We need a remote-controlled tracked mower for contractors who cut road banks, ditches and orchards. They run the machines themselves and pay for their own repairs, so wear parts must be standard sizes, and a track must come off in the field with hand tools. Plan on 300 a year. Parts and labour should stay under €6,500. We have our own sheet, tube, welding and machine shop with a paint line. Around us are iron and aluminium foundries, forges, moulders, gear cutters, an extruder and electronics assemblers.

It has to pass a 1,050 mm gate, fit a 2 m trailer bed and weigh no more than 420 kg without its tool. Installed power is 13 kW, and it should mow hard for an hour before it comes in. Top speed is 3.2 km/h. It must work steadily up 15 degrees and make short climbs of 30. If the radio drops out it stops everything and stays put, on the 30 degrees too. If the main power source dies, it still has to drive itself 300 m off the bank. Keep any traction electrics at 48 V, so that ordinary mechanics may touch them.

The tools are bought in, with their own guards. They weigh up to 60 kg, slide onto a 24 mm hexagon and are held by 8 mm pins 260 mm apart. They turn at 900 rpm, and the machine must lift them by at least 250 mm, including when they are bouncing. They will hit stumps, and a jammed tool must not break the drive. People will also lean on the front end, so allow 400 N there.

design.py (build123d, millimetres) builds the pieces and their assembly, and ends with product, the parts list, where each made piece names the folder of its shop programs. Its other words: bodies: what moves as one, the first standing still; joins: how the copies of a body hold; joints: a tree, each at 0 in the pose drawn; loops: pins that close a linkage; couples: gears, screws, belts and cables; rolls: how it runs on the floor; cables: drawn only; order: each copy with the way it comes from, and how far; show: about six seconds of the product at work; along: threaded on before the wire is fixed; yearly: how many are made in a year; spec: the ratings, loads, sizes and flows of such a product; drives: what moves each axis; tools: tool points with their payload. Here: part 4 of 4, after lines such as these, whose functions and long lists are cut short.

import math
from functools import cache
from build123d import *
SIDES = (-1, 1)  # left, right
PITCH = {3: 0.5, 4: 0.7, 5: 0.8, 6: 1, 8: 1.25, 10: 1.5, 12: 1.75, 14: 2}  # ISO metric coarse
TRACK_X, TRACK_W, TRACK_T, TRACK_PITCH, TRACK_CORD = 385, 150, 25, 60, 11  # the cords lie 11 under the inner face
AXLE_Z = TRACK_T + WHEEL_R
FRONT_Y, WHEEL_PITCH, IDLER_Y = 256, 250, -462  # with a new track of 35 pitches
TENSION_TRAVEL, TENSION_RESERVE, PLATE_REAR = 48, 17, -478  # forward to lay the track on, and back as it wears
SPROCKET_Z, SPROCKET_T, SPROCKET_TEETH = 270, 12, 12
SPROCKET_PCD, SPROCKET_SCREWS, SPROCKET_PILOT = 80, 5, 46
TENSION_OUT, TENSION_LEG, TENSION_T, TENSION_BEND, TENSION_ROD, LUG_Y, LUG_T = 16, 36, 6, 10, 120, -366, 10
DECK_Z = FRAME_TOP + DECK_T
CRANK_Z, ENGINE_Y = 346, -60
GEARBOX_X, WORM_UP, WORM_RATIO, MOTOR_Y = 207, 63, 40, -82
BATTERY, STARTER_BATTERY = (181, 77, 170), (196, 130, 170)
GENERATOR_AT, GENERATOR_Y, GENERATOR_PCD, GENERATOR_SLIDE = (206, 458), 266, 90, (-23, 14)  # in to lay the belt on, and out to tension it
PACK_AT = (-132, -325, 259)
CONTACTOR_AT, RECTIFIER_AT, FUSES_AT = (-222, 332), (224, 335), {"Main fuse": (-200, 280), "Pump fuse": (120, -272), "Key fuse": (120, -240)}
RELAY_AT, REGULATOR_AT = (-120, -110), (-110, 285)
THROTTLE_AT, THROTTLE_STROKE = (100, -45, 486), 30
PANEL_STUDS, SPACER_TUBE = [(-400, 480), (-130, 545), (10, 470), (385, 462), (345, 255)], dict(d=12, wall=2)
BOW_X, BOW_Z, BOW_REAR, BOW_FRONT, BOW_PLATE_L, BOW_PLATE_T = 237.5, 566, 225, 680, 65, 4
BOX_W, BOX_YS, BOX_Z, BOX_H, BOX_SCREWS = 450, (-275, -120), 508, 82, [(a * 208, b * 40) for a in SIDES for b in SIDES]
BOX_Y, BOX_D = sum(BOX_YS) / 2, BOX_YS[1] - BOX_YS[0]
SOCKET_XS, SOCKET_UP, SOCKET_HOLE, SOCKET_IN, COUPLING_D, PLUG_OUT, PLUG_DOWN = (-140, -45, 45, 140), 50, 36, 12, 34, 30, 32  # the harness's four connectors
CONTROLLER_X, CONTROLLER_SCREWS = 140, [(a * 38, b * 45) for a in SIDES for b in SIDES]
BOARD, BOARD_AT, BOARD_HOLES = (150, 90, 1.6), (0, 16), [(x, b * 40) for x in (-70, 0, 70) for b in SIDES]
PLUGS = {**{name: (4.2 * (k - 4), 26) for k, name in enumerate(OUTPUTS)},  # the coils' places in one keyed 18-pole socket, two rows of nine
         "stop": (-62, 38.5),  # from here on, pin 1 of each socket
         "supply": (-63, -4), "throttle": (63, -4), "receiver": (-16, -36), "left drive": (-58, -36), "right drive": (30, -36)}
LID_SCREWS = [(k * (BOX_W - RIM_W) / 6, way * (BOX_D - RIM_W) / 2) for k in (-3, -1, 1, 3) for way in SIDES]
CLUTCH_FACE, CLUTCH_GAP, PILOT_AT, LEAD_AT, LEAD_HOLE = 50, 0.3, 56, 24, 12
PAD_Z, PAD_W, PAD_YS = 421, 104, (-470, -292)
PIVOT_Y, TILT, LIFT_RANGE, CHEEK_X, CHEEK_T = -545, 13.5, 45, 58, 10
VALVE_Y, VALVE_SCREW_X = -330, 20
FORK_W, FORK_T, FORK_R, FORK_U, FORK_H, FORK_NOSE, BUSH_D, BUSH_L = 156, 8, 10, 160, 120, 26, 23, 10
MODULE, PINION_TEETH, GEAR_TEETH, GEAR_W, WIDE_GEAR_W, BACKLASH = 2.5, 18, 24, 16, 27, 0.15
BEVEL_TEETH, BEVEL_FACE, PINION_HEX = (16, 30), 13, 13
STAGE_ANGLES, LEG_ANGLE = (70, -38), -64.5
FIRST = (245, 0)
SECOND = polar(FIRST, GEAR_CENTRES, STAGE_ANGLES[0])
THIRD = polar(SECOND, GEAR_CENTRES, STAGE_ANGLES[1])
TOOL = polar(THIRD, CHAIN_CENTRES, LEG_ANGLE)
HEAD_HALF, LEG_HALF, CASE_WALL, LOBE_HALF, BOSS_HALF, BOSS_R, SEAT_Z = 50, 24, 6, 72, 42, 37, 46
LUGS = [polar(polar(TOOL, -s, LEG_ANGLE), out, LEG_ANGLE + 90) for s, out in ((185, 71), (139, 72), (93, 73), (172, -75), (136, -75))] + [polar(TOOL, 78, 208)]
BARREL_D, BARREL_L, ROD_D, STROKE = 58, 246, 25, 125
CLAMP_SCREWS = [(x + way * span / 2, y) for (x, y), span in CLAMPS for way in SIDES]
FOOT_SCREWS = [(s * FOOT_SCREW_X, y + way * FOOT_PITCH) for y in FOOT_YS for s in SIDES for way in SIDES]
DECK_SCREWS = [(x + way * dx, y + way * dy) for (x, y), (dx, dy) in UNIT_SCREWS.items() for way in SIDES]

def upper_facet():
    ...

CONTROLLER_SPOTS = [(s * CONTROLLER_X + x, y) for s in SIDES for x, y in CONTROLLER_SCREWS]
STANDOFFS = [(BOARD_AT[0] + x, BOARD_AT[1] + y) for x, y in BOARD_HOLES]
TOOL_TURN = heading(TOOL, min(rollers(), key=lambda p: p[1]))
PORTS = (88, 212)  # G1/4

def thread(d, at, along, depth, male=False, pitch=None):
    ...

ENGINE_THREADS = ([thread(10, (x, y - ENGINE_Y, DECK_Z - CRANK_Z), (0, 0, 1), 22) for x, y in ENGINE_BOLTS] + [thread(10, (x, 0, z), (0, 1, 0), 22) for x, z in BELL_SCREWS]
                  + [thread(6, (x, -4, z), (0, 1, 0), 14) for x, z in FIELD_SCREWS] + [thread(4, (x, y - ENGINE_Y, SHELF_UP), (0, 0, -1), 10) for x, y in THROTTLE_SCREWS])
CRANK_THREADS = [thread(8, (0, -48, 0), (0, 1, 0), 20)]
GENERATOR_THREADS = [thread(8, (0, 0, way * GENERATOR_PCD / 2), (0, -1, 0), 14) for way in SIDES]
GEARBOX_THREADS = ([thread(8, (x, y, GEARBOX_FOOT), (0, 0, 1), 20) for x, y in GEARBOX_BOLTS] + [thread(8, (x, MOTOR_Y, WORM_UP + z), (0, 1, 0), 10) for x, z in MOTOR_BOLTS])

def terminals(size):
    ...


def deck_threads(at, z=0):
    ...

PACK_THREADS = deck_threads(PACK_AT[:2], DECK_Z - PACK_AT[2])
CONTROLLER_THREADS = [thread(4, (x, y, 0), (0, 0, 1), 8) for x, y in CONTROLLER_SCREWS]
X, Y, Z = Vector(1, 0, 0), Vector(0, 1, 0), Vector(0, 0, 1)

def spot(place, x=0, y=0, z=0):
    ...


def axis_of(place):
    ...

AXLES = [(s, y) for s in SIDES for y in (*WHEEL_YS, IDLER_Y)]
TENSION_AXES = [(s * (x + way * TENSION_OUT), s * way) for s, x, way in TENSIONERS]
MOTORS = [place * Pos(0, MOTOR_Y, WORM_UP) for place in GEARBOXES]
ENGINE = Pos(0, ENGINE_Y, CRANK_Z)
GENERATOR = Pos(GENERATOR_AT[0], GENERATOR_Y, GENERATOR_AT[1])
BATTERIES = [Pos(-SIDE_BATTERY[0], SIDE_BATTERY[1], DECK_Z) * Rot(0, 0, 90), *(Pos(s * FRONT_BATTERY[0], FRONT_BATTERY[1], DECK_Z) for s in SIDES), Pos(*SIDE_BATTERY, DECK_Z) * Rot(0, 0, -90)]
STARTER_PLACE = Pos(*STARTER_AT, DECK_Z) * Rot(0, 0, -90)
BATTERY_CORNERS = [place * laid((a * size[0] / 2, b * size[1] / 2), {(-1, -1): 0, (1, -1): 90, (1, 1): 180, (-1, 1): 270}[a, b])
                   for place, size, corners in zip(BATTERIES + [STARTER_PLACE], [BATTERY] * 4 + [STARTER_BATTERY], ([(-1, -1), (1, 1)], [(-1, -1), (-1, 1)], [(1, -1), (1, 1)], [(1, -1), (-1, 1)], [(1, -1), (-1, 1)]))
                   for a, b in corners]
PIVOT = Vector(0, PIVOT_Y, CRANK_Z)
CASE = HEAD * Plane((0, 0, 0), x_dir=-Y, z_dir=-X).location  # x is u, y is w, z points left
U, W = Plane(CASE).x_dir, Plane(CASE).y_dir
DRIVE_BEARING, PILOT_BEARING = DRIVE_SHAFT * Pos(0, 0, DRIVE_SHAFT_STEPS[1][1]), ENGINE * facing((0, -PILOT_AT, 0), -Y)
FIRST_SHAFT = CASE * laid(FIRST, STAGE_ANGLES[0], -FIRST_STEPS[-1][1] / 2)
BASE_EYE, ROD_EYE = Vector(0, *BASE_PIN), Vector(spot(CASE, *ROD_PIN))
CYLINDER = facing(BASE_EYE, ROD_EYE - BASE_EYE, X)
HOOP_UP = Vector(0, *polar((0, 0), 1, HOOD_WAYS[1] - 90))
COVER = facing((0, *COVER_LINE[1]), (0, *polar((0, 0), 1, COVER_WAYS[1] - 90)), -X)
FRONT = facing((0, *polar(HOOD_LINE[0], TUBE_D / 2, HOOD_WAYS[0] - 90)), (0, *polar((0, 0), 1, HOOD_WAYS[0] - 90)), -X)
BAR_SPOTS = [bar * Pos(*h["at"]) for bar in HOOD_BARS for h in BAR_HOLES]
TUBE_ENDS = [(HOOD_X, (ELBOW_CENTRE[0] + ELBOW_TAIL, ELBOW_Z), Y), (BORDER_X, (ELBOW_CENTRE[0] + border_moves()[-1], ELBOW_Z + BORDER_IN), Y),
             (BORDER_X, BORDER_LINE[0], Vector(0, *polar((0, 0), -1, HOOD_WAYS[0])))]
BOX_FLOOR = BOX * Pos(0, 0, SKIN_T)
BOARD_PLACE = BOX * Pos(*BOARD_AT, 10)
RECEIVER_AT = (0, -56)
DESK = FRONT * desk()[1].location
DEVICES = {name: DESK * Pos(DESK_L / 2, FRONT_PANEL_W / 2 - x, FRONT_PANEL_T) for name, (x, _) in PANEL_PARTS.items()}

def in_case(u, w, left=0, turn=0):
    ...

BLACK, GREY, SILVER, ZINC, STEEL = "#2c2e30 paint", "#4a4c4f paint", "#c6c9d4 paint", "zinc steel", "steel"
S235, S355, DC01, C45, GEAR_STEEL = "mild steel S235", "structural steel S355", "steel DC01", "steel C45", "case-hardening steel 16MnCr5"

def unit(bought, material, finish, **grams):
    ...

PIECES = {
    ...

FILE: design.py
    **unit("fuse 80 A in its holder", "PA6-GF30", "black plastic", Main_fuse=120, Pump_fuse=120), **unit("fuse 15 A in its holder", "PA6-GF30", "black plastic", Key_fuse=120),
    **unit("rectifier-regulator 56 V 40 A, with a battery shunt that limits the charge to 6 A", "aluminium A380", BLACK, Rectifier=250),
    **unit("rectifier-regulator 14 V 12 A, with a fused output and a lamp terminal", "aluminium A380", BLACK, Charge_regulator=130),
    **unit("sealed starter relay 70 A with its fuse, coil 12 V 24 ohm", "PA6-GF30", "black plastic", Starter_relay=160),
    **unit("air-cooled diesel engine 1102F, 13 kW at 3600 rpm, electric start, 12 V 12 A charging coil, fuel solenoid", "aluminium A380", BLACK,
           Engine=35000, Crankshaft=13000, Fan_shroud=1800, Fuel_tank=2200, Air_cleaner=1200, Muffler=2400, Starter_motor=2800, Governor_rod=35),
    **unit("linear actuator 12 V 60 N, stroke 30, self-locking", "aluminium 6063-T6", BLACK, Throttle_actuator=260, Throttle_rod=50),
    **unit("permanent-magnet generator 56 V 2 kW on sealed ball bearings", "aluminium A380", BLACK, Generator=4500, Generator_rotor=2300),
    **unit("V-belt pulley SPZ 100, bore 25", "cast iron", "blackened steel", Crank_pulley=900),
    **unit("V-belt pulley SPZ 70, bore 19", "cast iron", "blackened steel", Generator_pulley=450),
    **unit("V-belt SPZ 737", "rubber CR", "black rubber", Belt=55),
    **unit("electromagnetic clutch 12 V 36 W 80 N m, spring-released, with pilot bearing 6204-2RS", S235, STEEL,
           Clutch_field=2300, Clutch_rotor=2100, Clutch_armature=700, Clutch_hub=1300, Pilot_bearing_outer=74, Pilot_bearing_inner=34),
    **unit("constant-velocity ball joint (Rzeppa) 54, 40 degrees, hexagon bore 17 and bore 20, greased and sealed", GEAR_STEEL, "blackened steel", Joint_bell=270, Joint_core=370),
    **unit("spring pin ISO 8752 6 x 32", "spring steel", "blackened steel", Joint_pin=5),
    **unit("washer ISO 7093 M6", S235, ZINC, Pinion_washer=3), **unit("washer ISO 7093 M8", S235, ZINC, Gearbox_washer=6),
    **unit("sintered breather plug M8", "sintered bronze", "brass", Breather=8),
    **unit("bevel pinion module 2.5, 16 teeth, hexagon bore 13, hardened, from a gear cutter", GEAR_STEEL, STEEL, Bevel_pinion=90),
    **unit("bevel wheel module 2.5, 30 teeth, bore 22, hardened, from a gear cutter", GEAR_STEEL, STEEL, Bevel_wheel=390),
    **unit("heavy roller chain 12BH-1 for ISO 606 12B wheels, 40 kN, 42 links", C45, STEEL, Chain=1150),
    **unit("shaft seal DIN 3760 20 x 47 x 7", "rubber NBR", "black rubber", Input_seal=14),
    **unit("shaft seal DIN 3760 35 x 52 x 7", "rubber NBR", "black rubber", Tool_seal=14),
    **unit("circlip DIN 471 20", "spring steel", "blackened steel", Input_circlip=2, Drive_circlip=2, Axle_circlip=2),
    **unit("key DIN 6885 A 8 x 7 x 56", C45, STEEL, Gearbox_key=24, Hub_key=24), **unit("key DIN 6885 A 8 x 7 x 32", C45, STEEL, Clutch_key=13),
    **unit("key DIN 6885 A 6 x 6 x 32", C45, STEEL, Bevel_key=9),
    **unit("weld stud ISO 13918 M6 x 55", S235, ZINC, Panel_stud=11), **unit("weld stud ISO 13918 M6 x 12", S235, ZINC, Cover_stud=3),
    **unit("key switch 22 mm, 16 A", "PA6", "black plastic", Key_switch=60), **unit("emergency stop button 22 mm, break contact 16 A", "PA6", "red plastic", Stop_button=70),
    **unit("panel voltmeter 22 mm, 100 V, with a fused lead", "PC", "black plastic", Voltmeter=25), **unit("LED indicator 22 mm, 12 V", "PC", "green plastic", Charge_lamp=20),
    **unit("ring nut M22 x 1", "PA6", "black plastic", Device_nut=3), **unit("antenna 2.4 GHz with M10 foot", "TPU", "black rubber", Antenna=30),
    **unit("brushless motor controller 48 V 50 A", "aluminium 6063-T6", "aluminium", Motor_controller=850), **unit("radio receiver 2.4 GHz, 8 channels, i-BUS serial output, fail-safe, 5 V", "ABS", "black plastic", Receiver=16),
    **unit("membrane vent IP67 with a 60 mm flange", "PBT-GF30", "black plastic", Vent=60), **unit("grommet for a 12 hole", "rubber EPDM", "black rubber", Grommet=1.5),
    **unit("closed-cell EPDM foam tape 14 x 3, self-adhesive", "foam", "black rubber", Lid_gasket=7),
    **unit("keyed bulkhead socket IP67 for a 36 hole, with 60 A and signal contacts", "PA6-GF30", "black plastic", Box_socket=55), **unit("ring nut M36 x 1.5", "PA6-GF30", "black plastic", Socket_nut=5),
    **unit("keyed right-angle plug IP67 with screwed coupling ring and cable seal", "PA6-GF30", "black plastic", Harness_plug=70),
    **unit("ribbed plug for a 20 x 2 tube", "LDPE", "black plastic", Tube_plug=1.5), **unit("ribbed plug for a 25 x 2.5 tube", "LDPE", "black plastic", Hoop_plug=2.5),
}
for name, material in {"Crankshaft": C45, "Governor rod": C45, "Fuel tank": DC01, "Muffler": DC01, "Generator rotor": C45, "Motor rotor": C45, "Worm": GEAR_STEEL, "Worm wheel": "phosphor bronze",
                       "Throttle rod": "stainless steel 304"}.items():
    PIECES[name]["material"] = material
PIECES["Chain blade"]["flexible"] = True
for name, threads in {
    "Engine": ENGINE_THREADS, "Crankshaft": CRANK_THREADS, "Gearbox case": GEARBOX_THREADS, "Generator": GENERATOR_THREADS, "Power pack": PACK_THREADS, "Motor controller": CONTROLLER_THREADS,
    "Contactor": deck_threads(CONTACTOR_AT), "Rectifier": deck_threads(RECTIFIER_AT), "Starter relay": deck_threads(RELAY_AT), "Charge regulator": deck_threads(REGULATOR_AT),
    **{name: deck_threads(at) for name, at in FUSES_AT.items()},
    "Breather": [thread(8, (0, 0, 0), -Z, CASE_WALL, True)],
    "Crank pulley": [thread(6, (15.3, 0, -13.5), X, 8.2)], "Generator pulley": [thread(6, (12.3, 0, -13.5), X, 7.7)],
    "Panel stud": [thread(6, (0, 0, -2), -Z, 53, True)], "Cover stud": [thread(6, (0, 0, -2), -Z, 10, True)],
    "Governor rod": [thread(6, (0, 115, 0), Y, 12)], "Throttle rod": [thread(6, (0, 115, 0), Y, 10, True)],
    "Box socket": [thread(SOCKET_HOLE, (0, 0, 0), -Z, SOCKET_IN, True, 1.5), thread(COUPLING_D, (0, 0, 3), Z, 12, True, 1.5)],
    "Socket nut": [thread(SOCKET_HOLE, (0, 0, 0), Z, 6, pitch=1.5)], "Harness plug": [thread(COUPLING_D, (0, 0, 4), Z, 11, pitch=1.5)],
    "Antenna": [thread(10, (0, 0, 0), -Z, 12, True)], "Device nut": [thread(22, (0, 0, 0), Z, 7, pitch=1)],
    **{name: [thread(22, (0, 0, 0), -Z, 14, True, 1)] for name in ("Key switch", "Stop button", "Voltmeter", "Charge lamp")},
}.items():
    PIECES[name]["threads"] = threads


def one(*names):
    return [f"{name}-1" for name in names]


def some(name, *numbers):
    return [f"{name}-{k}" for k in numbers]


def run(name, count, batch=1):
    """The copies of one batch: run("Screw", 4, 2) are Screw-5 to Screw-8."""
    return some(name, *range(count * (batch - 1) + 1, count * batch + 1))


def nth(k, *names):
    return [f"{name}-{k}" for name in names]


def joins(kind, firsts, seconds):
    """Pair by pair; a single copy is joined to all the others."""
    firsts, seconds = ([v] * 99 if isinstance(v, str) else v for v in (firsts, seconds))
    return [[a, b, kind] for a, b in zip(firsts, seconds)]


def hinge(name, on, at, axis, **more):
    return {"name": name, "type": "hinge", "on": on, "moves": name, "at": list(at), "axis": list(axis), **more}


def slide(name, on, at, axis, travel, back=0, **more):
    return hinge(name, on, at, axis, type="slide", range=[-back, travel], **more)


HANDS = {1: "left", 2: "right"}
OUT = {1: -X, 2: X}
WHEEL_NAMES = [f"{hand} {name}" for hand in HANDS.values() for name in ("front idler", "front wheel", "rear wheel", "rear idler")]
TENSION_NUTS = [f"{hand} {side} nut" for hand in HANDS.values() for side in ("inner", "outer")]
LOCK_NUTS = [name.replace("nut", "lock nut") for name in TENSION_NUTS]
NUT_TURNS = 360 * (LUG_Y - 10.8 - IDLER_Y - TENSION_LEG) / PITCH[12]  # from the lug back to the bracket
LOCK_TURNS = 360 * TENSION_RESERVE / PITCH[12]
LOCK_OFF = 360 * (IDLER_Y + TENSION_LEG + TENSION_ROD - LUG_Y - LUG_T) / PITCH[12]  # from the lug to the rod's end
BODIES = {
    "frame": [],
    **{f"{hand} sprocket": nth(k, "Sprocket", "Drive hub", "Sprocket shaft", "Gearbox key", "Hub key", "Apex bearing inner", "End cap", "End screw", "Worm wheel") + run("Sprocket screw", SPROCKET_SCREWS, k)
       for k, hand in HANDS.items()},
    **{f"{hand} motor": nth(k, "Motor rotor", "Worm") for k, hand in HANDS.items()},
    **{name: nth(k, "Wheel") + run("Wheel bearing outer", 2, k) for k, name in enumerate(WHEEL_NAMES, 1)},
    **{f"{hand} tensioner": nth(4 * k, "Axle", "Axle nut", "Axle spacer", "Axle circlip") + run("Wheel bearing inner", 2, 4 * k) + [c for part in ("bracket", "rod") for c in run(f"Tension {part}", 2, k)]
       for k, hand in HANDS.items()},
    **{name: nth(n, "Tension nut") for n, name in enumerate(TENSION_NUTS, 1)},
    **{name: nth(n, "Tension lock nut") for n, name in enumerate(LOCK_NUTS, 1)},
    "crank": one("Crankshaft", "Crank pulley", "Pulley screw", "Clutch rotor", "Clutch screw", "Pilot bearing inner"),
    "drive shaft": one("Clutch armature", "Clutch hub", "Pilot bearing outer", "Drive shaft", "Clutch key", "Drive bearing inner", "Drive circlip", "Joint bell"),
    "generator": one("Generator rotor", "Generator pulley") + ["Pulley screw-2"],
    "throttle": one("Throttle rod", "Governor rod"),
    "lift": one("Case left", "Case right", "Tie screw", "Cartridge", "Input seal", "Input bearing outer", "Pinion bearing outer", "Chain", "Chain blade", "Joint guard", "Top pad", "Breather")
    + run("Seam screw", len(LUGS))
    + [c for name in ("Fork arm", "Pivot bush", "Case dowel", "First bearing outer", "Tool bearing outer", "Tool seal", "Lift ear", "Level plug", "Drain plug") for c in run(name, 2)]
    + [c for name in ("Flange screw", "Gear bearing outer", "Top pad screw") for c in run(name, 4)] + ["Cylinder pin-2"] + run("Pin clip", 2, 2),
    "input shaft": one("Joint core", "Joint pin", "Input shaft", "Input circlip", "Input bearing inner", "Pinion bearing inner", "Bevel pinion", "Pinion washer", "Pinion screw"),
    "first shaft": one("First shaft", "Bevel key", "Bevel wheel", "Sleeve") + run("First bearing inner", 2),
    "second shaft": one("Second shaft", "Gear", "Thrust ring") + run("Gear bearing inner", 2),
    "third shaft": one("Third shaft", "Chain pinion", "Wide gear") + some("Thrust ring", 2, 3) + run("Gear bearing inner", 2, 2),
    "tool shaft": one("Tool hub", "Tool shaft") + run("Tool bearing inner", 2) + run("Shaft cap", 2) + run("Cap screw", 2),
    "barrel": one("Cylinder barrel"),
    "ram": one("Cylinder rod"),
}
HOOD_TUBES = ("Front post", "Slope tube", "Top tube", "Rear leg", "Elbow")
JOINS = [
    *joins("weld", run("Rail", 2) * 2, some("End tube", 1, 1, 2, 2)), *joins("weld", run("Rail", 2) * 2, some("Cross beam", 1, 1, 2, 2)),
    *joins("weld", some("Rail", 1, 1, 2, 2), run("Outrigger", 4)), *joins("weld", "Deck-1", run("Rail", 2) + run("End tube", 2) + run("Cross beam", 2) + run("Battery corner", len(BATTERY_CORNERS))),
    *joins("weld", "Deck-1", one("Pedestal", "Generator bracket", "Generator gusset")), ["Generator bracket-1", "Generator gusset-1", "weld"],
    *joins("weld", some("Inner plate left", 1, 1, 1) + some("Inner plate right", 1, 1, 1), run("Outrigger", 2) + ["Tension lug-1"] + run("Outrigger", 2, 2) + ["Tension lug-3"]),
    *[j for k, hand in HANDS.items() for j in joins("weld", f"Outer plate {hand}-1", run("Post", 2, k) + [f"Rear post-{k}", f"Tension lug-{2 * k}"])],
    *joins("weld", run("Tension bracket", 4), run("Tension rod", 4)), *joins("snap", run("Axle", 8), run("Axle circlip", 8)),
    *joins("press", some("Wheel", *(k // 2 + 1 for k in range(16))), run("Wheel bearing outer", 16)), *joins("press", run("Apex housing", 2), run("Apex bearing outer", 2)),
    ["Drive shaft-1", "Drive bearing inner-1", "press"], ["Drive shaft-1", "Drive circlip-1", "snap"], ["Clutch housing-1", "Grommet-1", "snap"], ["Input shaft-1", "Joint pin-1", "press"],
    *joins("weld", "Fork plate-1", run("Cheek", 2) + one("Joint shroud")), *joins("weld", "Ear pad-1", run("Fixed ear", 2)), *joins("weld", "Top pad-1", run("Lift ear", 2)),
    ["Fork arm-1", "Fork arm-2", "weld"], *joins("weld", "Joint guard-1", run("Fork arm", 2)), *joins("press", run("Fork arm", 2), run("Pivot bush", 2)),
    ["Cartridge-1", "Input seal-1", "press"], *joins("press", "Case left-1", run("Case dowel", 2)),
    *joins("press", one("Case left", "Case right"), run("Tool seal", 2)),
    *joins("press", some("First shaft", 1, 1) + some("Second shaft", 1, 1) + some("Third shaft", 1, 1) + some("Tool hub", 1, 1), run("First bearing inner", 2) + run("Gear bearing inner", 4) + run("Tool bearing inner", 2)),
    *joins("snap", some("Cylinder pin", 1, 1, 2, 2), run("Pin clip", 4)), ["Input shaft-1", "Input circlip-1", "snap"], *joins("press", "Input shaft-1", one("Input bearing inner", "Pinion bearing inner")),
    *[j for k in HANDS for j in joins("weld", [f"Hood foot-{2 * k}"] + nth(k, *HOOD_TUBES), nth(k, *HOOD_TUBES) + [f"Hood foot-{2 * k - 1}"])],
    *[j for k in HANDS for j in joins("weld", f"Border tube-{k}", nth(k, "Front post", "Slope tube", "Top tube", "Elbow", "Side wall"))],
    *[j for k in HANDS for j in joins("weld", nth(k, "Top tube", "Top tube", "Front post", "Front post", "Slope tube", "Slope tube", "Side wall"), run("Hood bar", 4) + one("Hoop") + nth(k, "Hoop plate", "Box bracket"))],
    *[j for k, hand in HANDS.items() for j in joins("weld", f"Side panel {hand}-1", nth(k, "Side mesh") + run("Panel stud", len(PANEL_STUDS), k))],
    *joins("weld", "Front hoop-1", run("Hoop plate", 2)),
    *joins("press", run("Elbow", 2) + run("Border tube", 2) * 2, run("Tube plug", 2 * len(TUBE_ENDS))), *joins("press", "Front hoop-1", run("Hoop plug", 2)),
    *joins("weld", "Top cover-1", one("Top mesh") + run("Cover stud", 4)),
    *joins("press", "Control box-1", run("Box nut", 4) + run("Vent nut", 4) + one("Earth nut") + run("Standoff", len(STANDOFFS))),  # clinched into the sheet
    *joins("weld", "Control box-1", run("Box end", 2) + one("Box rim")), *joins("weld", "Box rim-1", run("Box end", 2)), ["Box lid-1", "Lid gasket-1", "glue"],
    ["Control box-1", "Receiver-1", "glue"],  # the receiver sits on adhesive foam tape
]
JOINTS = [
    *[hinge(f"{hand} sprocket", "frame", OUT[k] * TRACK_X + Z * SPROCKET_Z, -X) for k, hand in HANDS.items()],
    *[hinge(f"{hand} motor", "frame", MOTORS[k - 1].position, Y) for k, hand in HANDS.items()],
    # The idler's axle nut is slackened too before the tensioner slides, and the track follows it
    *[slide(f"{hand} tensioner", "frame", (OUT[k].X * TRACK_X, IDLER_Y, AXLE_Z), Y, TENSION_TRAVEL, TENSION_RESERVE, holds_by=nth(2 * k, "Tension nut", "Tension lug"),
            after={**dict.fromkeys(TENSION_NUTS[2 * k - 2:2 * k], NUT_TURNS), **dict.fromkeys(LOCK_NUTS[2 * k - 2:2 * k], LOCK_TURNS)}) for k, hand in HANDS.items()],
    *[hinge(name, f"{name.split()[0]} tensioner", (x, LUG_Y + LUG_T, AXLE_Z), Y, type="screw", pitch=PITCH[12], range=[0, LOCK_OFF], comes_out=True) for name, (x, _) in zip(LOCK_NUTS, TENSION_AXES)],
    *[hinge(name, f"{name.split()[0]} tensioner", (x, LUG_Y, AXLE_Z), -Y, type="screw", pitch=PITCH[12], range=[0, NUT_TURNS]) for name, (x, _) in zip(TENSION_NUTS, TENSION_AXES)],
    *[hinge(name, name.replace("rear idler", "tensioner") if y == IDLER_Y else "frame", (s * TRACK_X, y, AXLE_Z), -X) for name, (s, y) in zip(WHEEL_NAMES, AXLES)],
    hinge("crank", "frame", ENGINE.position, -Y), hinge("drive shaft", "frame", DRIVE_BEARING.position, -Y),
    hinge("generator", "frame", GENERATOR.position, -Y),  # its place in the bracket's slots is set once and clamped
    slide("throttle", "frame", THROTTLE_AT, Y, THROTTLE_STROKE),
    hinge("lift", "frame", PIVOT, X, range=[0, LIFT_RANGE]), hinge("input shaft", "lift", PIVOT + U * FORK_U, U),
    *[hinge(f"{name} shaft", "lift", spot(CASE, *at), X) for name, at in (("first", FIRST), ("second", SECOND), ("third", THIRD), ("tool", TOOL))],
    hinge("barrel", "frame", BASE_EYE, X),
    slide("ram", "barrel", ROD_EYE, axis_of(CYLINDER), STROKE),
]

COUPLES = [
    *[{"follows": f"{hand} motor", "drive": f"{hand} sprocket", "ratio": WORM_RATIO, "between": nth(k, "Worm", "Worm wheel"), "unit": True} for k, hand in HANDS.items()],
    *[{"follows": name, "drive": f"{HANDS[k // 4 + 1]} sprocket", "between": [f"Wheel-{k + 1}", f"Sprocket-{k // 4 + 1}"], "belt": f"Track-{k // 4 + 1}"} for k, name in enumerate(WHEEL_NAMES)],
    {"follows": "generator", "drive": "crank", "between": one("Generator pulley", "Crank pulley"), "belt": "Belt-1"},
    {"follows": "drive shaft", "drive": "crank", "ratio": 1, "between": one("Clutch armature", "Clutch rotor"), "friction": True},  # while the coil pulls the armature across its gap
    {"follows": "input shaft", "drive": "drive shaft", "ratio": 1, "between": one("Joint core", "Joint bell")},
    {"follows": "first shaft", "drive": "input shaft", "ratio": BEVEL_TEETH[0] / BEVEL_TEETH[1], "between": one("Bevel wheel", "Bevel pinion")},
    {"follows": "second shaft", "drive": "first shaft", "ratio": -PINION_TEETH / GEAR_TEETH, "between": one("Gear", "First shaft")},
    {"follows": "third shaft", "drive": "second shaft", "ratio": -PINION_TEETH / GEAR_TEETH, "between": one("Wide gear", "Second shaft")},
    {"follows": "tool shaft", "drive": "third shaft", "between": one("Tool hub", "Chain pinion"), "belt": "Chain-1"},
]


def put(copies, way=Z, travel=60, **more):
    return {"put": [copies] if isinstance(copies, str) else copies, "from": list(way), "travel": travel, **more}


def led(copies, *moves):
    return {"put": [copies] if isinstance(copies, str) else copies, "path": [list(move) for move in moves]}


def group(name, first, *steps):
    return {"group": name, "steps": [{"put": [first] if isinstance(first, str) else first}, *steps]}


def races(name, *numbers):
    return some(f"{name} outer", *numbers) + some(f"{name} inner", *numbers)


def both_ends(name, before=0):
    return [put(races(name, before + k), OUT[k], 30) for k in HANDS]


def wheel_group(k, out):
    return group(f"wheel {k}", f"Wheel-{k}", put(races("Wheel bearing", 2 * k - 1), -out, 40), put(races("Wheel bearing", 2 * k), out, 40))


def track_unit(k):
    out, hand, idler = OUT[k], HANDS[k], 4 * k
    wheels = range(idler - 3, idler)
    return [
        group(f"{hand} gearmotor", nth(k, "Gearbox case", "Worm wheel", "Worm"), put(nth(k, "Motor stator", "Motor rotor", "Motor brake"), -Y), put(run("Motor screw", 4, k), -Y, 200)),
        put(f"Gearbox shim-{k}"), put(f"@{hand} gearmotor", Z, 200), put(run("Gearbox washer", 4, k), -Z, 70),
        put(run("Gearbox bolt", 4, k), -Z, 70),  # run in loosely; they are tightened once the shaft turns freely in its apex bearing
        group(f"{hand} shaft", f"Sprocket shaft-{k}", put(nth(k, "Gearbox key", "Hub key"), Y, 20)), put(f"@{hand} shaft", out, 200),
        group(f"{hand} drive wheel", f"Drive hub-{k}", put(f"Sprocket-{k}", out), put(run("Sprocket screw", SPROCKET_SCREWS, k), out)),
        put(some("Axle", *wheels), out, 140), put(some("Axle nut", *wheels), -out, 30), put(some("Axle spacer", *wheels), out, 150),
        *[wheel_group(n, out) for n in wheels], put([f"@wheel {n}" for n in wheels] + [f"@{hand} drive wheel"], out, 150), put(some("Axle circlip", *wheels), out, 70),
        group(f"{hand} apex", f"Apex housing-{k}", put(races("Apex bearing", k), -out, 30)),
        group(f"{hand} outer plate", f"Outer plate {hand}-1", put(run("Post", 2, k) + [f"Rear post-{k}"], -out, 30), put(f"Tension lug-{2 * k}", out, 30), put(f"@{hand} apex", -out, 30), put(run("Apex screw", 4, k), out, 30)),
        put(f"@{hand} outer plate", out, 140), put(run("Post screw", 2, k), out, 150), put(run("Post nut", 3, k), -out, 20), put(f"End cap-{k}", out), put(f"End screw-{k}", out),
        wheel_group(idler, out),
        *[group(f"tensioner {n}", f"Tension bracket-{n}", put(f"Tension rod-{n}", Y, 20), put(f"Tension nut-{n}", Y, 80)) for n in (2 * k - 1, 2 * k)],
        group(f"{hand} idler", f"Axle-{idler}", put(f"@wheel {idler}", out, 150), put(f"Axle spacer-{idler}", -out), put(f"Axle circlip-{idler}", out),
              put(f"@tensioner {2 * k - 1}", -out), put(f"@tensioner {2 * k}", out), put(f"Axle nut-{idler}", -out, 30)),
        put(f"@{hand} idler", -Y, 200), led(f"Tension lock nut-{2 * k - 1}", Y * 50, -out * 60), led(f"Tension lock nut-{2 * k}", Y * 50, out * 60),
        {"put": [f"Track-{k}"], "in_place": "wound"},  # an endless track, levered over the wheels with the idler slid forward
    ]


def hood_side(k):
    out = OUT[k]
    return [group(f"{HANDS[k]} hood side", f"Hood foot-{2 * k}", *(put(tube, out, 40) for tube in nth(k, *HOOD_TUBES)), put(f"Hood foot-{2 * k - 1}", -Z, 20),
                  put(f"Border tube-{k}", out, 40), put(f"Side wall-{k}", out, 20), put(nth(k, "Hoop plate", "Box bracket"), -out)),
            group(f"{HANDS[k]} panel", f"Side panel {HANDS[k]}-1", put(nth(k, "Side mesh") + run("Panel stud", len(PANEL_STUDS), k), -out), put(run("Panel spacer", len(PANEL_STUDS), k), -out))]


COVER_UP = (axis_of(COVER) + axis_of(COVER * upper_facet()[1].location)).normalized()
ORDER = [
    {"put": one("Rail")}, put(run("End tube", 2)), put("Rail-2", X), put(run("Cross beam", 2) + run("Outrigger", 4)), put("Deck-1"), put(one("Pedestal", "Generator bracket") + run("Battery corner", len(BATTERY_CORNERS))), put("Generator gusset-1"),
    put("Inner plate left-1", -X), put("Inner plate right-1", X), put("Tension lug-1", X), put("Tension lug-3", -X),
    put(one("Power pack", "Contactor", "Rectifier", "Starter relay", "Charge regulator", *FUSES_AT), Z, 100), put(run("Deck screw", len(DECK_SCREWS)), -Z, 70),
    *track_unit(1), *track_unit(2),
    put(run("Traction battery", 2) + one("Starter battery"), Z, 220), put(run("Traction battery", 2, 2), Z, 220),
    put(run("Clamp rod", len(CLAMP_SCREWS)), Z, 220), put(run("Deck nut", len(CLAMP_SCREWS)), -Z, 70),
    put(run("Side clamp", 2) + one("Front clamp", "Starter clamp")), put(run("Clamp nut", len(CLAMP_SCREWS))),
    group("drive shaft", "Drive shaft-1", put("Clutch key-1", Z, 20), put(races("Drive bearing", 1), -Y), put("Drive circlip-1", -Y)),
    group("fixed fork", "Fork plate-1", put(run("Cheek", 2) + one("Joint shroud"), -Y)), group("fixed ears", "Ear pad-1", put(run("Fixed ear", 2))),
    group("engine", one("Engine", "Crankshaft", "Fan shroud", "Fuel tank", "Air cleaner", "Muffler", "Starter motor", "Governor rod"),
          put(one("Throttle actuator", "Throttle rod"), -Y, 120), put(run("Throttle screw", 2), Z, 30), put("Crank pulley-1", Y), put("Pulley screw-1"),
          put(one("Clutch field", "Clutch rotor", "Clutch armature", "Clutch hub") + races("Pilot bearing", 1), -Y), put(run("Field screw", 4), -Y, 140), put("Clutch screw-1", -Y, 120),
          put("Clutch housing-1", -Y, 480), put(run("Bell screw", 4), -Y), put("Grommet-1", Z, 20), put("@drive shaft", -Y, 400), put("@fixed fork", -Y),
          put(run("Fork plate screw", 4), -Y, 110), put(run("Side boss screw", 2), Y, 70), put(one("Lock valve") + ["@fixed ears"]),
          put(run("Ear pad screw", 4) + run("Valve screw", 2), Z, 130)),
    put("@engine", Z, 400), put(run("Engine bolt", 4), -Z, 80), put(run("Pedestal screw", 2), -Y),
    led(one("Generator", "Generator rotor"), -Y * 45, X * 150), put(run("Generator screw", 2), Y, 40),
    put("Generator pulley-1", Y), put("Pulley screw-2", X), {"put": ["Belt-1"], "in_place": "wound"},  # an endless belt, laid on with the generator slid inward
    put(run("Guard spacer", 2), X, 60), put("Belt guard-1", Z, 420), put(run("Guard screw", 2), Y, 60),
    # Every bearing of the tool case is pressed onto its shaft by its inner ring, and then slides into its seat
    group("input", "Input shaft-1", put(races("Pinion bearing", 1), -U, 180)),
    group("cartridge", "Cartridge-1", put("@input", U, 200), put(races("Input bearing", 1), -U, 130), put("Input circlip-1", -U, 130),
          put("Input seal-1", -U, 130), *(put(copy, U, 30) for copy in one("Bevel pinion", "Pinion washer", "Pinion screw"))),
    group("first", "First shaft-1", put("Bevel key-1", Plane(FIRST_SHAFT).x_dir, 20), put("Bevel wheel-1", -X, 100), put("Sleeve-1", -X, 80), *both_ends("First bearing")),
    group("second", "Second shaft-1", put("Gear-1", X), put("Thrust ring-1", X), *both_ends("Gear bearing")),
    group("third", "Third shaft-1", put("Chain pinion-1", X, 100), put("Wide gear-1", -X), put("Thrust ring-2", X), put("Thrust ring-3", -X), *both_ends("Gear bearing", 2)),
    group("gear train", "@second", put("@first", -Plane(FIRST_SHAFT).x_dir, 40), put("@third", Plane(in_case(*THIRD, 0, STAGE_ANGLES[1])).x_dir, 40)),
    group("hub", "Tool hub-1", *both_ends("Tool bearing")),
    group("swinging fork", "Fork arm-1", put("Fork arm-2", X), put("Joint guard-1", -U), put("Pivot bush-1", -X, 20), put("Pivot bush-2", X, 20)),
    group("lift ears", "Top pad-1", put(run("Lift ear", 2), W)),
    # The chain is wrapped round its wheels and closed by its connecting link. With the head raised, the case is filled to its level plugs with 1 l of gear oil
    group("head", "Case left-1", put("@gear train", X, 130), put("@hub", X), {"put": ["Chain-1"], "in_place": "wound"}, put("Chain blade-1", X),
          put(run("Case dowel", 2), X), put("Case right-1", X, 80),
          put(run("Seam screw", len(LUGS)) + one("Tie screw"), X, 100), *(put(nth(k, "Level plug", "Drain plug", "Tool seal"), OUT[k]) for k in HANDS), put("Breather-1", X, 30),
          put("Tool shaft-1", X, 220), put("Shaft cap-1", -X, 120), put("Shaft cap-2", X, 120), put(run("Cap screw", 2), -Plane(in_case(*TOOL, 0, TOOL_TURN)).y_dir),
          put("@lift ears", W), put(run("Top pad screw", 4), W, 100), put("@cartridge", -U, 80), put(one("Joint bell", "Joint core"), -U), put("Joint pin-1", X, 45),
          put("@swinging fork", -U, 220), put(run("Flange screw", 4), -U, 40)),
    put("@head", -Y, 120), put(run("Thrust washer", 2) + run("Pivot nut", 2), Z, 90), put("Pivot pin-1", -X), put("Pivot pin-2", X),
    put(one("Cylinder barrel", "Cylinder rod"), Z, 80), put(run("Cylinder pin", 2), X, 70), put(run("Pin clip", 4), -Y, 30),
    *hood_side(1), *hood_side(2),
    group("lid", "Box lid-1", put("Lid gasket-1", -Z, 20)),
    # The box is wired to its sockets and shut on the bench. The hood lifts off once the four harness plugs and the plugs behind the desk are pulled
    group("controls", "Control box-1", put(run("Box nut", 4)), put(run("Standoff", len(STANDOFFS)), -Z, 20), put(run("Vent nut", 4) + one("Earth nut"), Y, 20), put("Box end-1", -X, 20), put("Box end-2", X, 20),
          put("Box rim-1", Z, 20), put(run("Box socket", 4), Y, 20), led(run("Socket nut", 4), -Y * 30, Z * 80), led("Receiver-1", Z * 30, Y * 20, Z * 70),
          put(run("Motor controller", 2) + one("Control board"), Z, 100), put(run("Controller screw", len(CONTROLLER_SPOTS)), -Z, 20), put(run("Board screw", len(STANDOFFS)), Z, 100),
          put("Vent-1", -Y, 20), put(run("Vent screw", 4) + one("Earth screw"), -Y, 30), put("@lid", Z, 30), put(run("Lid washer", len(LID_SCREWS)), Z, 20), put(run("Lid screw", len(LID_SCREWS)), Z, 20)),
    group("cover", "Top cover-1", put(one("Top mesh") + run("Cover stud", 2), -axis_of(COVER)), put(run("Cover stud", 2, 2), axis_of(BAR_SPOTS[2]))),
    group("hood", "@left hood side", put(run("Hood bar", 4), X), put("@right hood side", X), put("Hoop-1", HOOP_UP), put("Front hoop-1", Y, 100),
          *(led(f"Tube plug-{2 * n + k}", TUBE_ENDS[n][2] * clear, aside - OUT[k] * 30, -Z * 80) for n, clear, aside in ((2, 12, -Y * 80), (1, 30, Y * 20), (0, 30, Y * 20)) for k in HANDS),
          *(led(f"Hoop plug-{k}", -Y * 12, -Y * 20 - OUT[k] * 30, Z * 150) for k in HANDS),
          put("@left panel", -X, 80), put("@right panel", X, 80), *(led(run("Panel nut", len(PANEL_STUDS), k), -OUT[k] * 120, -Z * 400) for k in HANDS),
          put("@cover", COVER_UP), put("Front panel-1", axis_of(FRONT), 100), put(run("Front panel screw", 4), axis_of(FRONT), 30),
          *(put(run(name, count, batch), axis_of(BAR_SPOTS[count * (batch - 1)]), 20) for count, batch in ((2, 1), (2, 2), (4, 2)) for name in ("Bar washer", "Bar nut")),
          put(one("Key switch", "Stop button", "Voltmeter", "Charge lamp", "Antenna"), axis_of(DESK)), put(run("Device nut", 4) + one("Antenna nut"), -axis_of(DESK)),
          led("@controls", Z * 2, Y * 200, -Z * 420), put(run("Box screw", 4), -Z)),
    put("@hood", Z, 550), put(run("Foot bolt", len(FOOT_SCREWS)), -Z, 70),
    *(led(f"Harness plug-{k}", Y * 14, X * (math.copysign(150, SOCKET_XS[k - 1]) - SOCKET_XS[k - 1]), -Z * 82, -Y * 480) for k in (2, 1, 3, 4)),
]


def cable(d, colour, *corners, ends_on="frame"):
    """Straight runs from corner to corner, with each corner rounded."""
    points, through = [Vector(c) for c in corners], []
    for k, (a, b) in enumerate(zip(points, points[1:])):
        first, last, way = k == 0, k == len(points) - 2, (b - a).normalized()
        cut = min(3.5 * d, (b - a).length / (1.1 if first or last else 2))
        for p in (a if first else a + way * cut, b if last else b - way * cut):
            if not through or (p - Vector(through[-1][1])).length > 1:
                through.append([ends_on if last else "frame", list(p), list(way)])
    return {"d": d, "finish": f"{colour} rubber", "through": through}


def poles(place, size):
    return [Vector(spot(place, *at, size[2] + 12)) for at in terminals(size)]


def socket(name, rise=0):
    return Vector(spot(BOARD_PLACE, *PLUGS[name], BOARD[2] + 7 + rise))


def harness(d, colour, start, connector, pin, height, *route):
    """Two cables: from a point in the control box to a contact of a connector, and from its plug down to a height and along a route."""
    x, y, z = connector + pin[0], BOX_YS[1] - SOCKET_IN, BOX_Z + SOCKET_UP + pin[1]
    outlet = Vector(x, BOX_YS[1] + PLUG_OUT + pin[1], BOX_Z + SOCKET_UP - PLUG_DOWN)
    within = cable(3, colour, start, (x, y - 22, z), (x, y, z)) if start else cable(d, colour, (x, BOX_Y + 55, z), (x, y, z))
    return [within, cable(d, colour, outlet, (x, outlet.Y, height), *route)]


def to_desk(name, x, crossing, dx=0):
    """Across the front above the batteries, and up into a device."""
    end = Vector(spot(DEVICES[name], 0, dx, -12 if name == "antenna" else -40))
    below = end - axis_of(DESK) * 30
    return [(x, crossing, LANE_Z), (end.X, crossing, LANE_Z + 12), below, end]


def down_to(end, height):
    return [(*tuple(end)[:2], height), end]


LANE_Z, UPPER_LANE_Z, (LEFT_POWER, LEFT_SIGNALS, RIGHT_SIGNALS, RIGHT_POWER) = 412, 422, SOCKET_XS
POLES, (START_MINUS, START_PLUS) = [pole for place in BATTERIES for pole in poles(place, BATTERY)], poles(STARTER_PLACE, STARTER_BATTERY)[::-1]
(FUSE_OUT, FUSE_IN), (PUMP_OUT, PUMP_IN), (KEY_OUT, KEY_IN) = ([Vector(*at, DECK_Z + 38) + X * way * 20 for way in SIDES] for at in FUSES_AT.values())
CONTACTOR_IN, CONTACTOR_OUT = (Vector(*CONTACTOR_AT, DECK_Z + 80) + Y * way * 12 for way in SIDES)
RELAY_IN, RELAY_OUT = (Vector(*RELAY_AT, DECK_Z + 60) + Y * way * 10 for way in SIDES)
RECTIFIER_TOP, REGULATOR_TOP, STARTER_STUD, PACK = Vector(*RECTIFIER_AT, DECK_Z + 30), Vector(*REGULATOR_AT, DECK_Z + 40), Vector(spot(ENGINE, -207, 118, 112)), Vector(PACK_AT)
SOLENOID_TAB = STARTER_STUD + Vector(-7, 12, 10)
VALVE_PORTS = [Vector(-56, VALVE_Y + way * 11, PAD_Z + 57) for way in SIDES]
TRACTION_CABLES = [
    *[cable(8, "black", *POLES[k:k + 2]) for k in (1, 3)], cable(8, "black", POLES[5], (274, POLES[5].Y, POLES[5].Z), (274, 205, POLES[5].Z), POLES[6] - Y * 30, POLES[6]),
    cable(8, "red", POLES[0], (FUSE_IN.X, 125, POLES[0].Z), *down_to(FUSE_IN, POLES[0].Z)), cable(8, "red", FUSE_OUT, FUSE_OUT + Z * 46, CONTACTOR_IN + Z * 4),
    *harness(8, "red", None, LEFT_POWER, (7, 7), 470, (CONTACTOR_OUT.X, -60, LANE_Z), *down_to(CONTACTOR_OUT, LANE_Z)),
    *harness(8, "red", None, LEFT_POWER, (-7, 7), 484, (CONTACTOR_OUT.X, -60, UPPER_LANE_Z), *down_to(CONTACTOR_OUT + Vector(8, 0, -4), UPPER_LANE_Z)),
    *harness(8, "black", None, RIGHT_POWER, (-7, 7), 470, (274, -60, LANE_Z), (274, 60, LANE_Z), (274, 150, 320), (274, 335, 320), *down_to(RECTIFIER_TOP + X * 7, 300)),
    *harness(8, "black", None, RIGHT_POWER, (7, 7), 484, (274, -60, UPPER_LANE_Z), (274, 64, UPPER_LANE_Z), (274, 154, 330), (274, 335, 330), *down_to(RECTIFIER_TOP - X * 7, 315)),
    cable(8, "black", POLES[-1], (262, POLES[-1].Y, POLES[-1].Z), (274, 110, 305), (274, 350, 305), *down_to(RECTIFIER_TOP + Vector(7, 15, 0), 290)),
    *[cable(8, colour, *((s * (CONTROLLER_X - 48), y, BOX_Z + 58) for s in SIDES)) for colour, y in (("red", -232), ("black", -243))],
    *[c for s in SIDES for d, dx, dy, z, back in ((11, 6, -6, 455, 122), (5, -7, -7, 476, 140))
      for c in harness(d, "black", None, s * RIGHT_POWER, (s * dx, dy), z, *down_to((s * GEARBOX_X, MOTOR_Y - back, SPROCKET_Z + WORM_UP + 66), z))],
    cable(10, "black", spot(GENERATOR, 54, -60, -15), (277, GENERATOR_Y - 60, 425), (277, GENERATOR_Y - 60, 350), (277, 322, 350), *down_to(RECTIFIER_TOP + Vector(6, -15, 0), 300)),
    cable(8, "red", *down_to(RECTIFIER_TOP + Vector(-7, -15, 0), 290)[::-1], (165, 298, 290), (120, 302, 232), (-140, 302, 232), (-180, 302, 293), CONTACTOR_IN + Z * 4),
    cable(3, "red", CONTACTOR_OUT, (CONTACTOR_OUT.X, 372, 330), *to_desk("meter", CONTACTOR_OUT.X, 372, 4)),
    cable(3, "black", *down_to(RECTIFIER_TOP + Vector(-7, 15, 0), 330)[::-1], *to_desk("meter", RECTIFIER_TOP.X - 7, 372, -4)),
]
AUXILIARY_CABLES = [
    cable(10, "red", START_PLUS, (140, -272, 436), (-172, -272, 436), (-172, -60, 420), STARTER_STUD - Y * 60, STARTER_STUD),
    cable(10, "black", START_MINUS, (180, -450, 402), (180, -330, 402), (120, -285, 400), (128, -205, 285), *down_to((130, 20, CRANK_Z - 110), 285)),
    cable(6, "red", STARTER_STUD, STARTER_STUD + Vector(0, -80, -20), *down_to(RELAY_IN, 400)), cable(6, "red", *down_to(RELAY_OUT, 385)[::-1], (-150, -50, 440), SOLENOID_TAB - Y * 60, SOLENOID_TAB),
    cable(6, "black", spot(ENGINE, -122, 330, 20), *down_to(REGULATOR_TOP - X * 14, CRANK_Z + 20)),
    cable(5, "red", *down_to(REGULATOR_TOP - X * 6, 420)[::-1], (-207, 270, 420), (-207, 30, 420), STARTER_STUD - Y * 25, STARTER_STUD),
    cable(5, "black", *down_to(REGULATOR_TOP + X * 2, 275)[::-1], (-150, 280, 275), (-144, 150, 275), *down_to((-132, 120, CRANK_Z - 110), 270)),
    *[cable(3, colour, *down_to(REGULATOR_TOP + X * x, LANE_Z)[::-1], *to_desk("lamp", REGULATOR_TOP.X + x, 380, dx)[1:]) for colour, x, dx in (("blue", 9, 4), ("black", 15, -4))],
    cable(7, "red", START_PLUS, *down_to(PUMP_IN, START_PLUS.Z)), cable(4, "red", PUMP_IN + Z * 2, KEY_IN + Z * 2),
    cable(7, "red", PUMP_OUT, (PUMP_OUT.X, -286, 450), (-168, -286, 450), (-168, -380, 380), (-168, -380, 310), PACK + Vector(-24, -55, 32)),
    cable(7, "black", START_MINUS, (160, -450, 410), (140, -298, 462), (-180, -298, 462), (-180, -420, 380), (-180, -420, 320), PACK + Vector(-24, -95, 32)),
    cable(4, "red", *down_to(KEY_OUT, 424)[::-1], (-100, KEY_OUT.Y, 424), (-260, KEY_OUT.Y, LANE_Z), *to_desk("switch", -260, 412, 4)),
    *harness(4, "red", socket("supply"), LEFT_SIGNALS, (-8, 0), 484, (-248, -90, LANE_Z), *to_desk("switch", -248, 405, -4)),
    *harness(4, "black", socket("supply") - Y * 4, LEFT_SIGNALS, (0, 8), 480, *down_to((-72, -30, CRANK_Z + 110), 480)),
    *harness(5, "black", socket("stop"), LEFT_SIGNALS, (-8, 8), 492, (-242, -82, LANE_Z), *to_desk("stop", -242, 395)),
    *harness(3, "black", Vector(spot(BOX_FLOOR, 16, RECEIVER_AT[1], 15)), LEFT_SIGNALS, (8, 8), 500, (-236, -70, LANE_Z + 10), *to_desk("antenna", -236, 387)),
    *harness(5, "black", socket("contactor"), LEFT_SIGNALS, (-8, -8), 476, (-254, -98, LANE_Z), *down_to((-262, CONTACTOR_AT[1], 250), LANE_Z), (CONTACTOR_AT[0] - 21, CONTACTOR_AT[1], 250)),
    *[c for s, hand, dx in ((-1, "left", 0), (1, "right", 8))
      for c in harness(5, "black", socket(f"{hand} brake"), s * RIGHT_SIGNALS, (dx, -8), 490, *down_to((s * GEARBOX_X, MOTOR_Y - 185, SPROCKET_Z + WORM_UP + 50), 490))],
    *harness(5, "black", socket("starter relay"), LEFT_SIGNALS, (0, 0), 460, *down_to((RELAY_AT[0] + 11, RELAY_AT[1], DECK_Z + 48), 430)),
    *harness(5, "black", socket("pump relay"), LEFT_SIGNALS, (8, -8), 478, (-156, -290, 478), (-156, -405, 400), PACK + Vector(-8, -80, 39)),
    *[c for name, dx, z, back in (("valve up", -8, 484, 58), ("valve down", 0, 496, 38))
      for c in harness(5, "black", socket(name), RIGHT_SIGNALS, (dx, -8), z, (-146, -290, z), (-146, PACK.Y - back, 410), PACK + Vector(0, -back, 79))],
    *harness(5, "black", socket("fuel"), RIGHT_SIGNALS, (0, 8), 480, (72, -75, 450), spot(ENGINE, 72, 10, 104)),
    *harness(5, "black", socket("clutch"), RIGHT_SIGNALS, (-8, 6), 490, *down_to(spot(ENGINE, 0, -LEAD_AT, 73), 490)),
    *harness(5, "black", socket("throttle"), RIGHT_SIGNALS, (8, 8), THROTTLE_AT[2], Vector(THROTTLE_AT) - Y * 35, THROTTLE_AT),
    *[cable(4, "black", socket(f"{hand} drive"), socket(f"{hand} drive", 16), (s * (CONTROLLER_X - 48), BOX_Y - 5, socket("receiver", 16).Z)) for s, hand in zip(SIDES, HANDS.values())],
    cable(3, "black", socket("receiver"), socket("receiver", 18), *down_to(spot(BOX_FLOOR, PLUGS["receiver"][0], RECEIVER_AT[1], 15), socket("receiver", 18).Z)),
]
HOSES = [  # DN 5, 250 bar
    *[cable(10, "black", *down_to((PACK.X + 3, port.Y, PACK.Z + 80), port.Z)[::-1], port) for port in VALVE_PORTS],
    *[cable(10, "black", port + Vector(28, 0, -35), (x, port.Y, port.Z - 35), (x, -430, 480), spot(CYLINDER, x, 0, along), spot(CYLINDER, -45, 0, along), ends_on="barrel")
      for port, x, along in zip(VALVE_PORTS, (-82, -96), PORTS)],
]

product = {
    "name": "Remote-controlled tracked mower",
    "yearly": 300,
    "pieces": PIECES,
    "bodies": BODIES,
    "joins": JOINS,
    "joints": JOINTS,
    "loops": [{"between": ["ram", "lift"], "at": list(ROD_EYE), "axis": list(X)}],
    "couples": COUPLES,
    "drives": [*[{"joint": f"{hand} sprocket", "by": nth(k, "Motor stator", "Motor rotor"), "rated": 100, "peak": 200, "speed": 450, "brake": True} for k, hand in HANDS.items()],
               {"joint": "lift", "by": one("Cylinder barrel", "Cylinder rod"), "rated": 1200, "peak": 1400, "speed": 9, "brake": True},
               {"joint": "crank", "by": one("Engine", "Crankshaft"), "rated": 34, "peak": 38, "speed": 21600},
               {"joint": "throttle", "by": one("Throttle actuator", "Throttle rod"), "rated": 60, "peak": 90, "speed": 20, "brake": True}],
    "tools": [{"on": "Tool shaft-1", "at": spot(CASE, *TOOL), "payload_kg": 60}],
    "rolls": {"along": list(Y), "wheels": [[f"{hand} sprocket", f"Sprocket-{k}"] for k, hand in HANDS.items()]},
    # 48 V, 50 A: four 20 Ah batteries in series; 80 A fuse, contactor, and for each pole two 16 mm2 leads and two 60 A contacts to the two 50 A controllers.
    #   Generator and rectifier give 56 V, 36 A to the tracks;
    #   the batteries' minus runs through the rectifier's shunt, which holds their charge to 6 A (0.3 C).
    #   Each track motor has a phase cable (3 x 6 mm2) and a Hall cable from its controller, which takes speed and direction from the board. The voltmeter reads behind the contactor.
    # 12 V: the 36 Ah battery; 25 mm2 to the starter (150 A); 80 A fuse and 10 mm2 to the power pack (60 A); 15 A fuse and key switch to the board (6 A in work, 11 A at most).
    #   The engine's coil feeds the charge regulator, which gives 12 A through 4 mm2 to the starter's battery stud, and lights the lamp.
    #   The starter relay takes 6 mm2 from that stud and feeds the solenoid (35 A); the board switches only the relay's coil (0.5 A).
    #   The stop button's break contact feeds nine high-side switches, each with a two-core cable: contactor, both brakes, starter relay, pump relay, valve up, valve down, fuel solenoid, clutch.
    #   A core that chafes on the frame can only blow the fuse. Pressed, the button drops them all: tracks unpowered and braked, tool declutched, engine stopped, lift locked.
    #   The throttle's H-bridge stays fed.
    # 5 V, 0.5 A, from the board's regulator: microcontroller and receiver, whose coax runs to the antenna.
    # Every lead leaves the sealed control box through one of four keyed connectors.
    "cables": TRACTION_CABLES + AUXILIARY_CABLES + HOSES,
    "order": ORDER,
    "show": [{"move": {"throttle": THROTTLE_STROKE, "lift": 0, "crank": 720}, "seconds": 1}, {"move": {"lift": 16, "crank": 2160}, "seconds": 1.5},
             {"move": {"roll": 600, "lift": 16, "crank": 5040}, "seconds": 2.5, "steady": True}, {"move": {"lift": 0, "crank": 5760, "throttle": 0}, "seconds": 1}],
    "spec": {"size": [1780, 920, None], "grams": 360000, "volts": 48,
             # The tool shaft turns at 900 rpm with 136 N m (4:1); a jammed tool slips the clutch at 320 N m
             "loads": [{"joint": "tool shaft", "newton_metres": 320}, {"joint": "left sprocket", "newton_metres": 200},
                       {"on": "Tool shaft-1", "newtons": 1800, "way": [0, 0, -1]}, {"on": "Front hoop-1", "newtons": 400, "way": [0, 0, -1], "at": [0, BOW_FRONT, BOW_Z]}]},
}
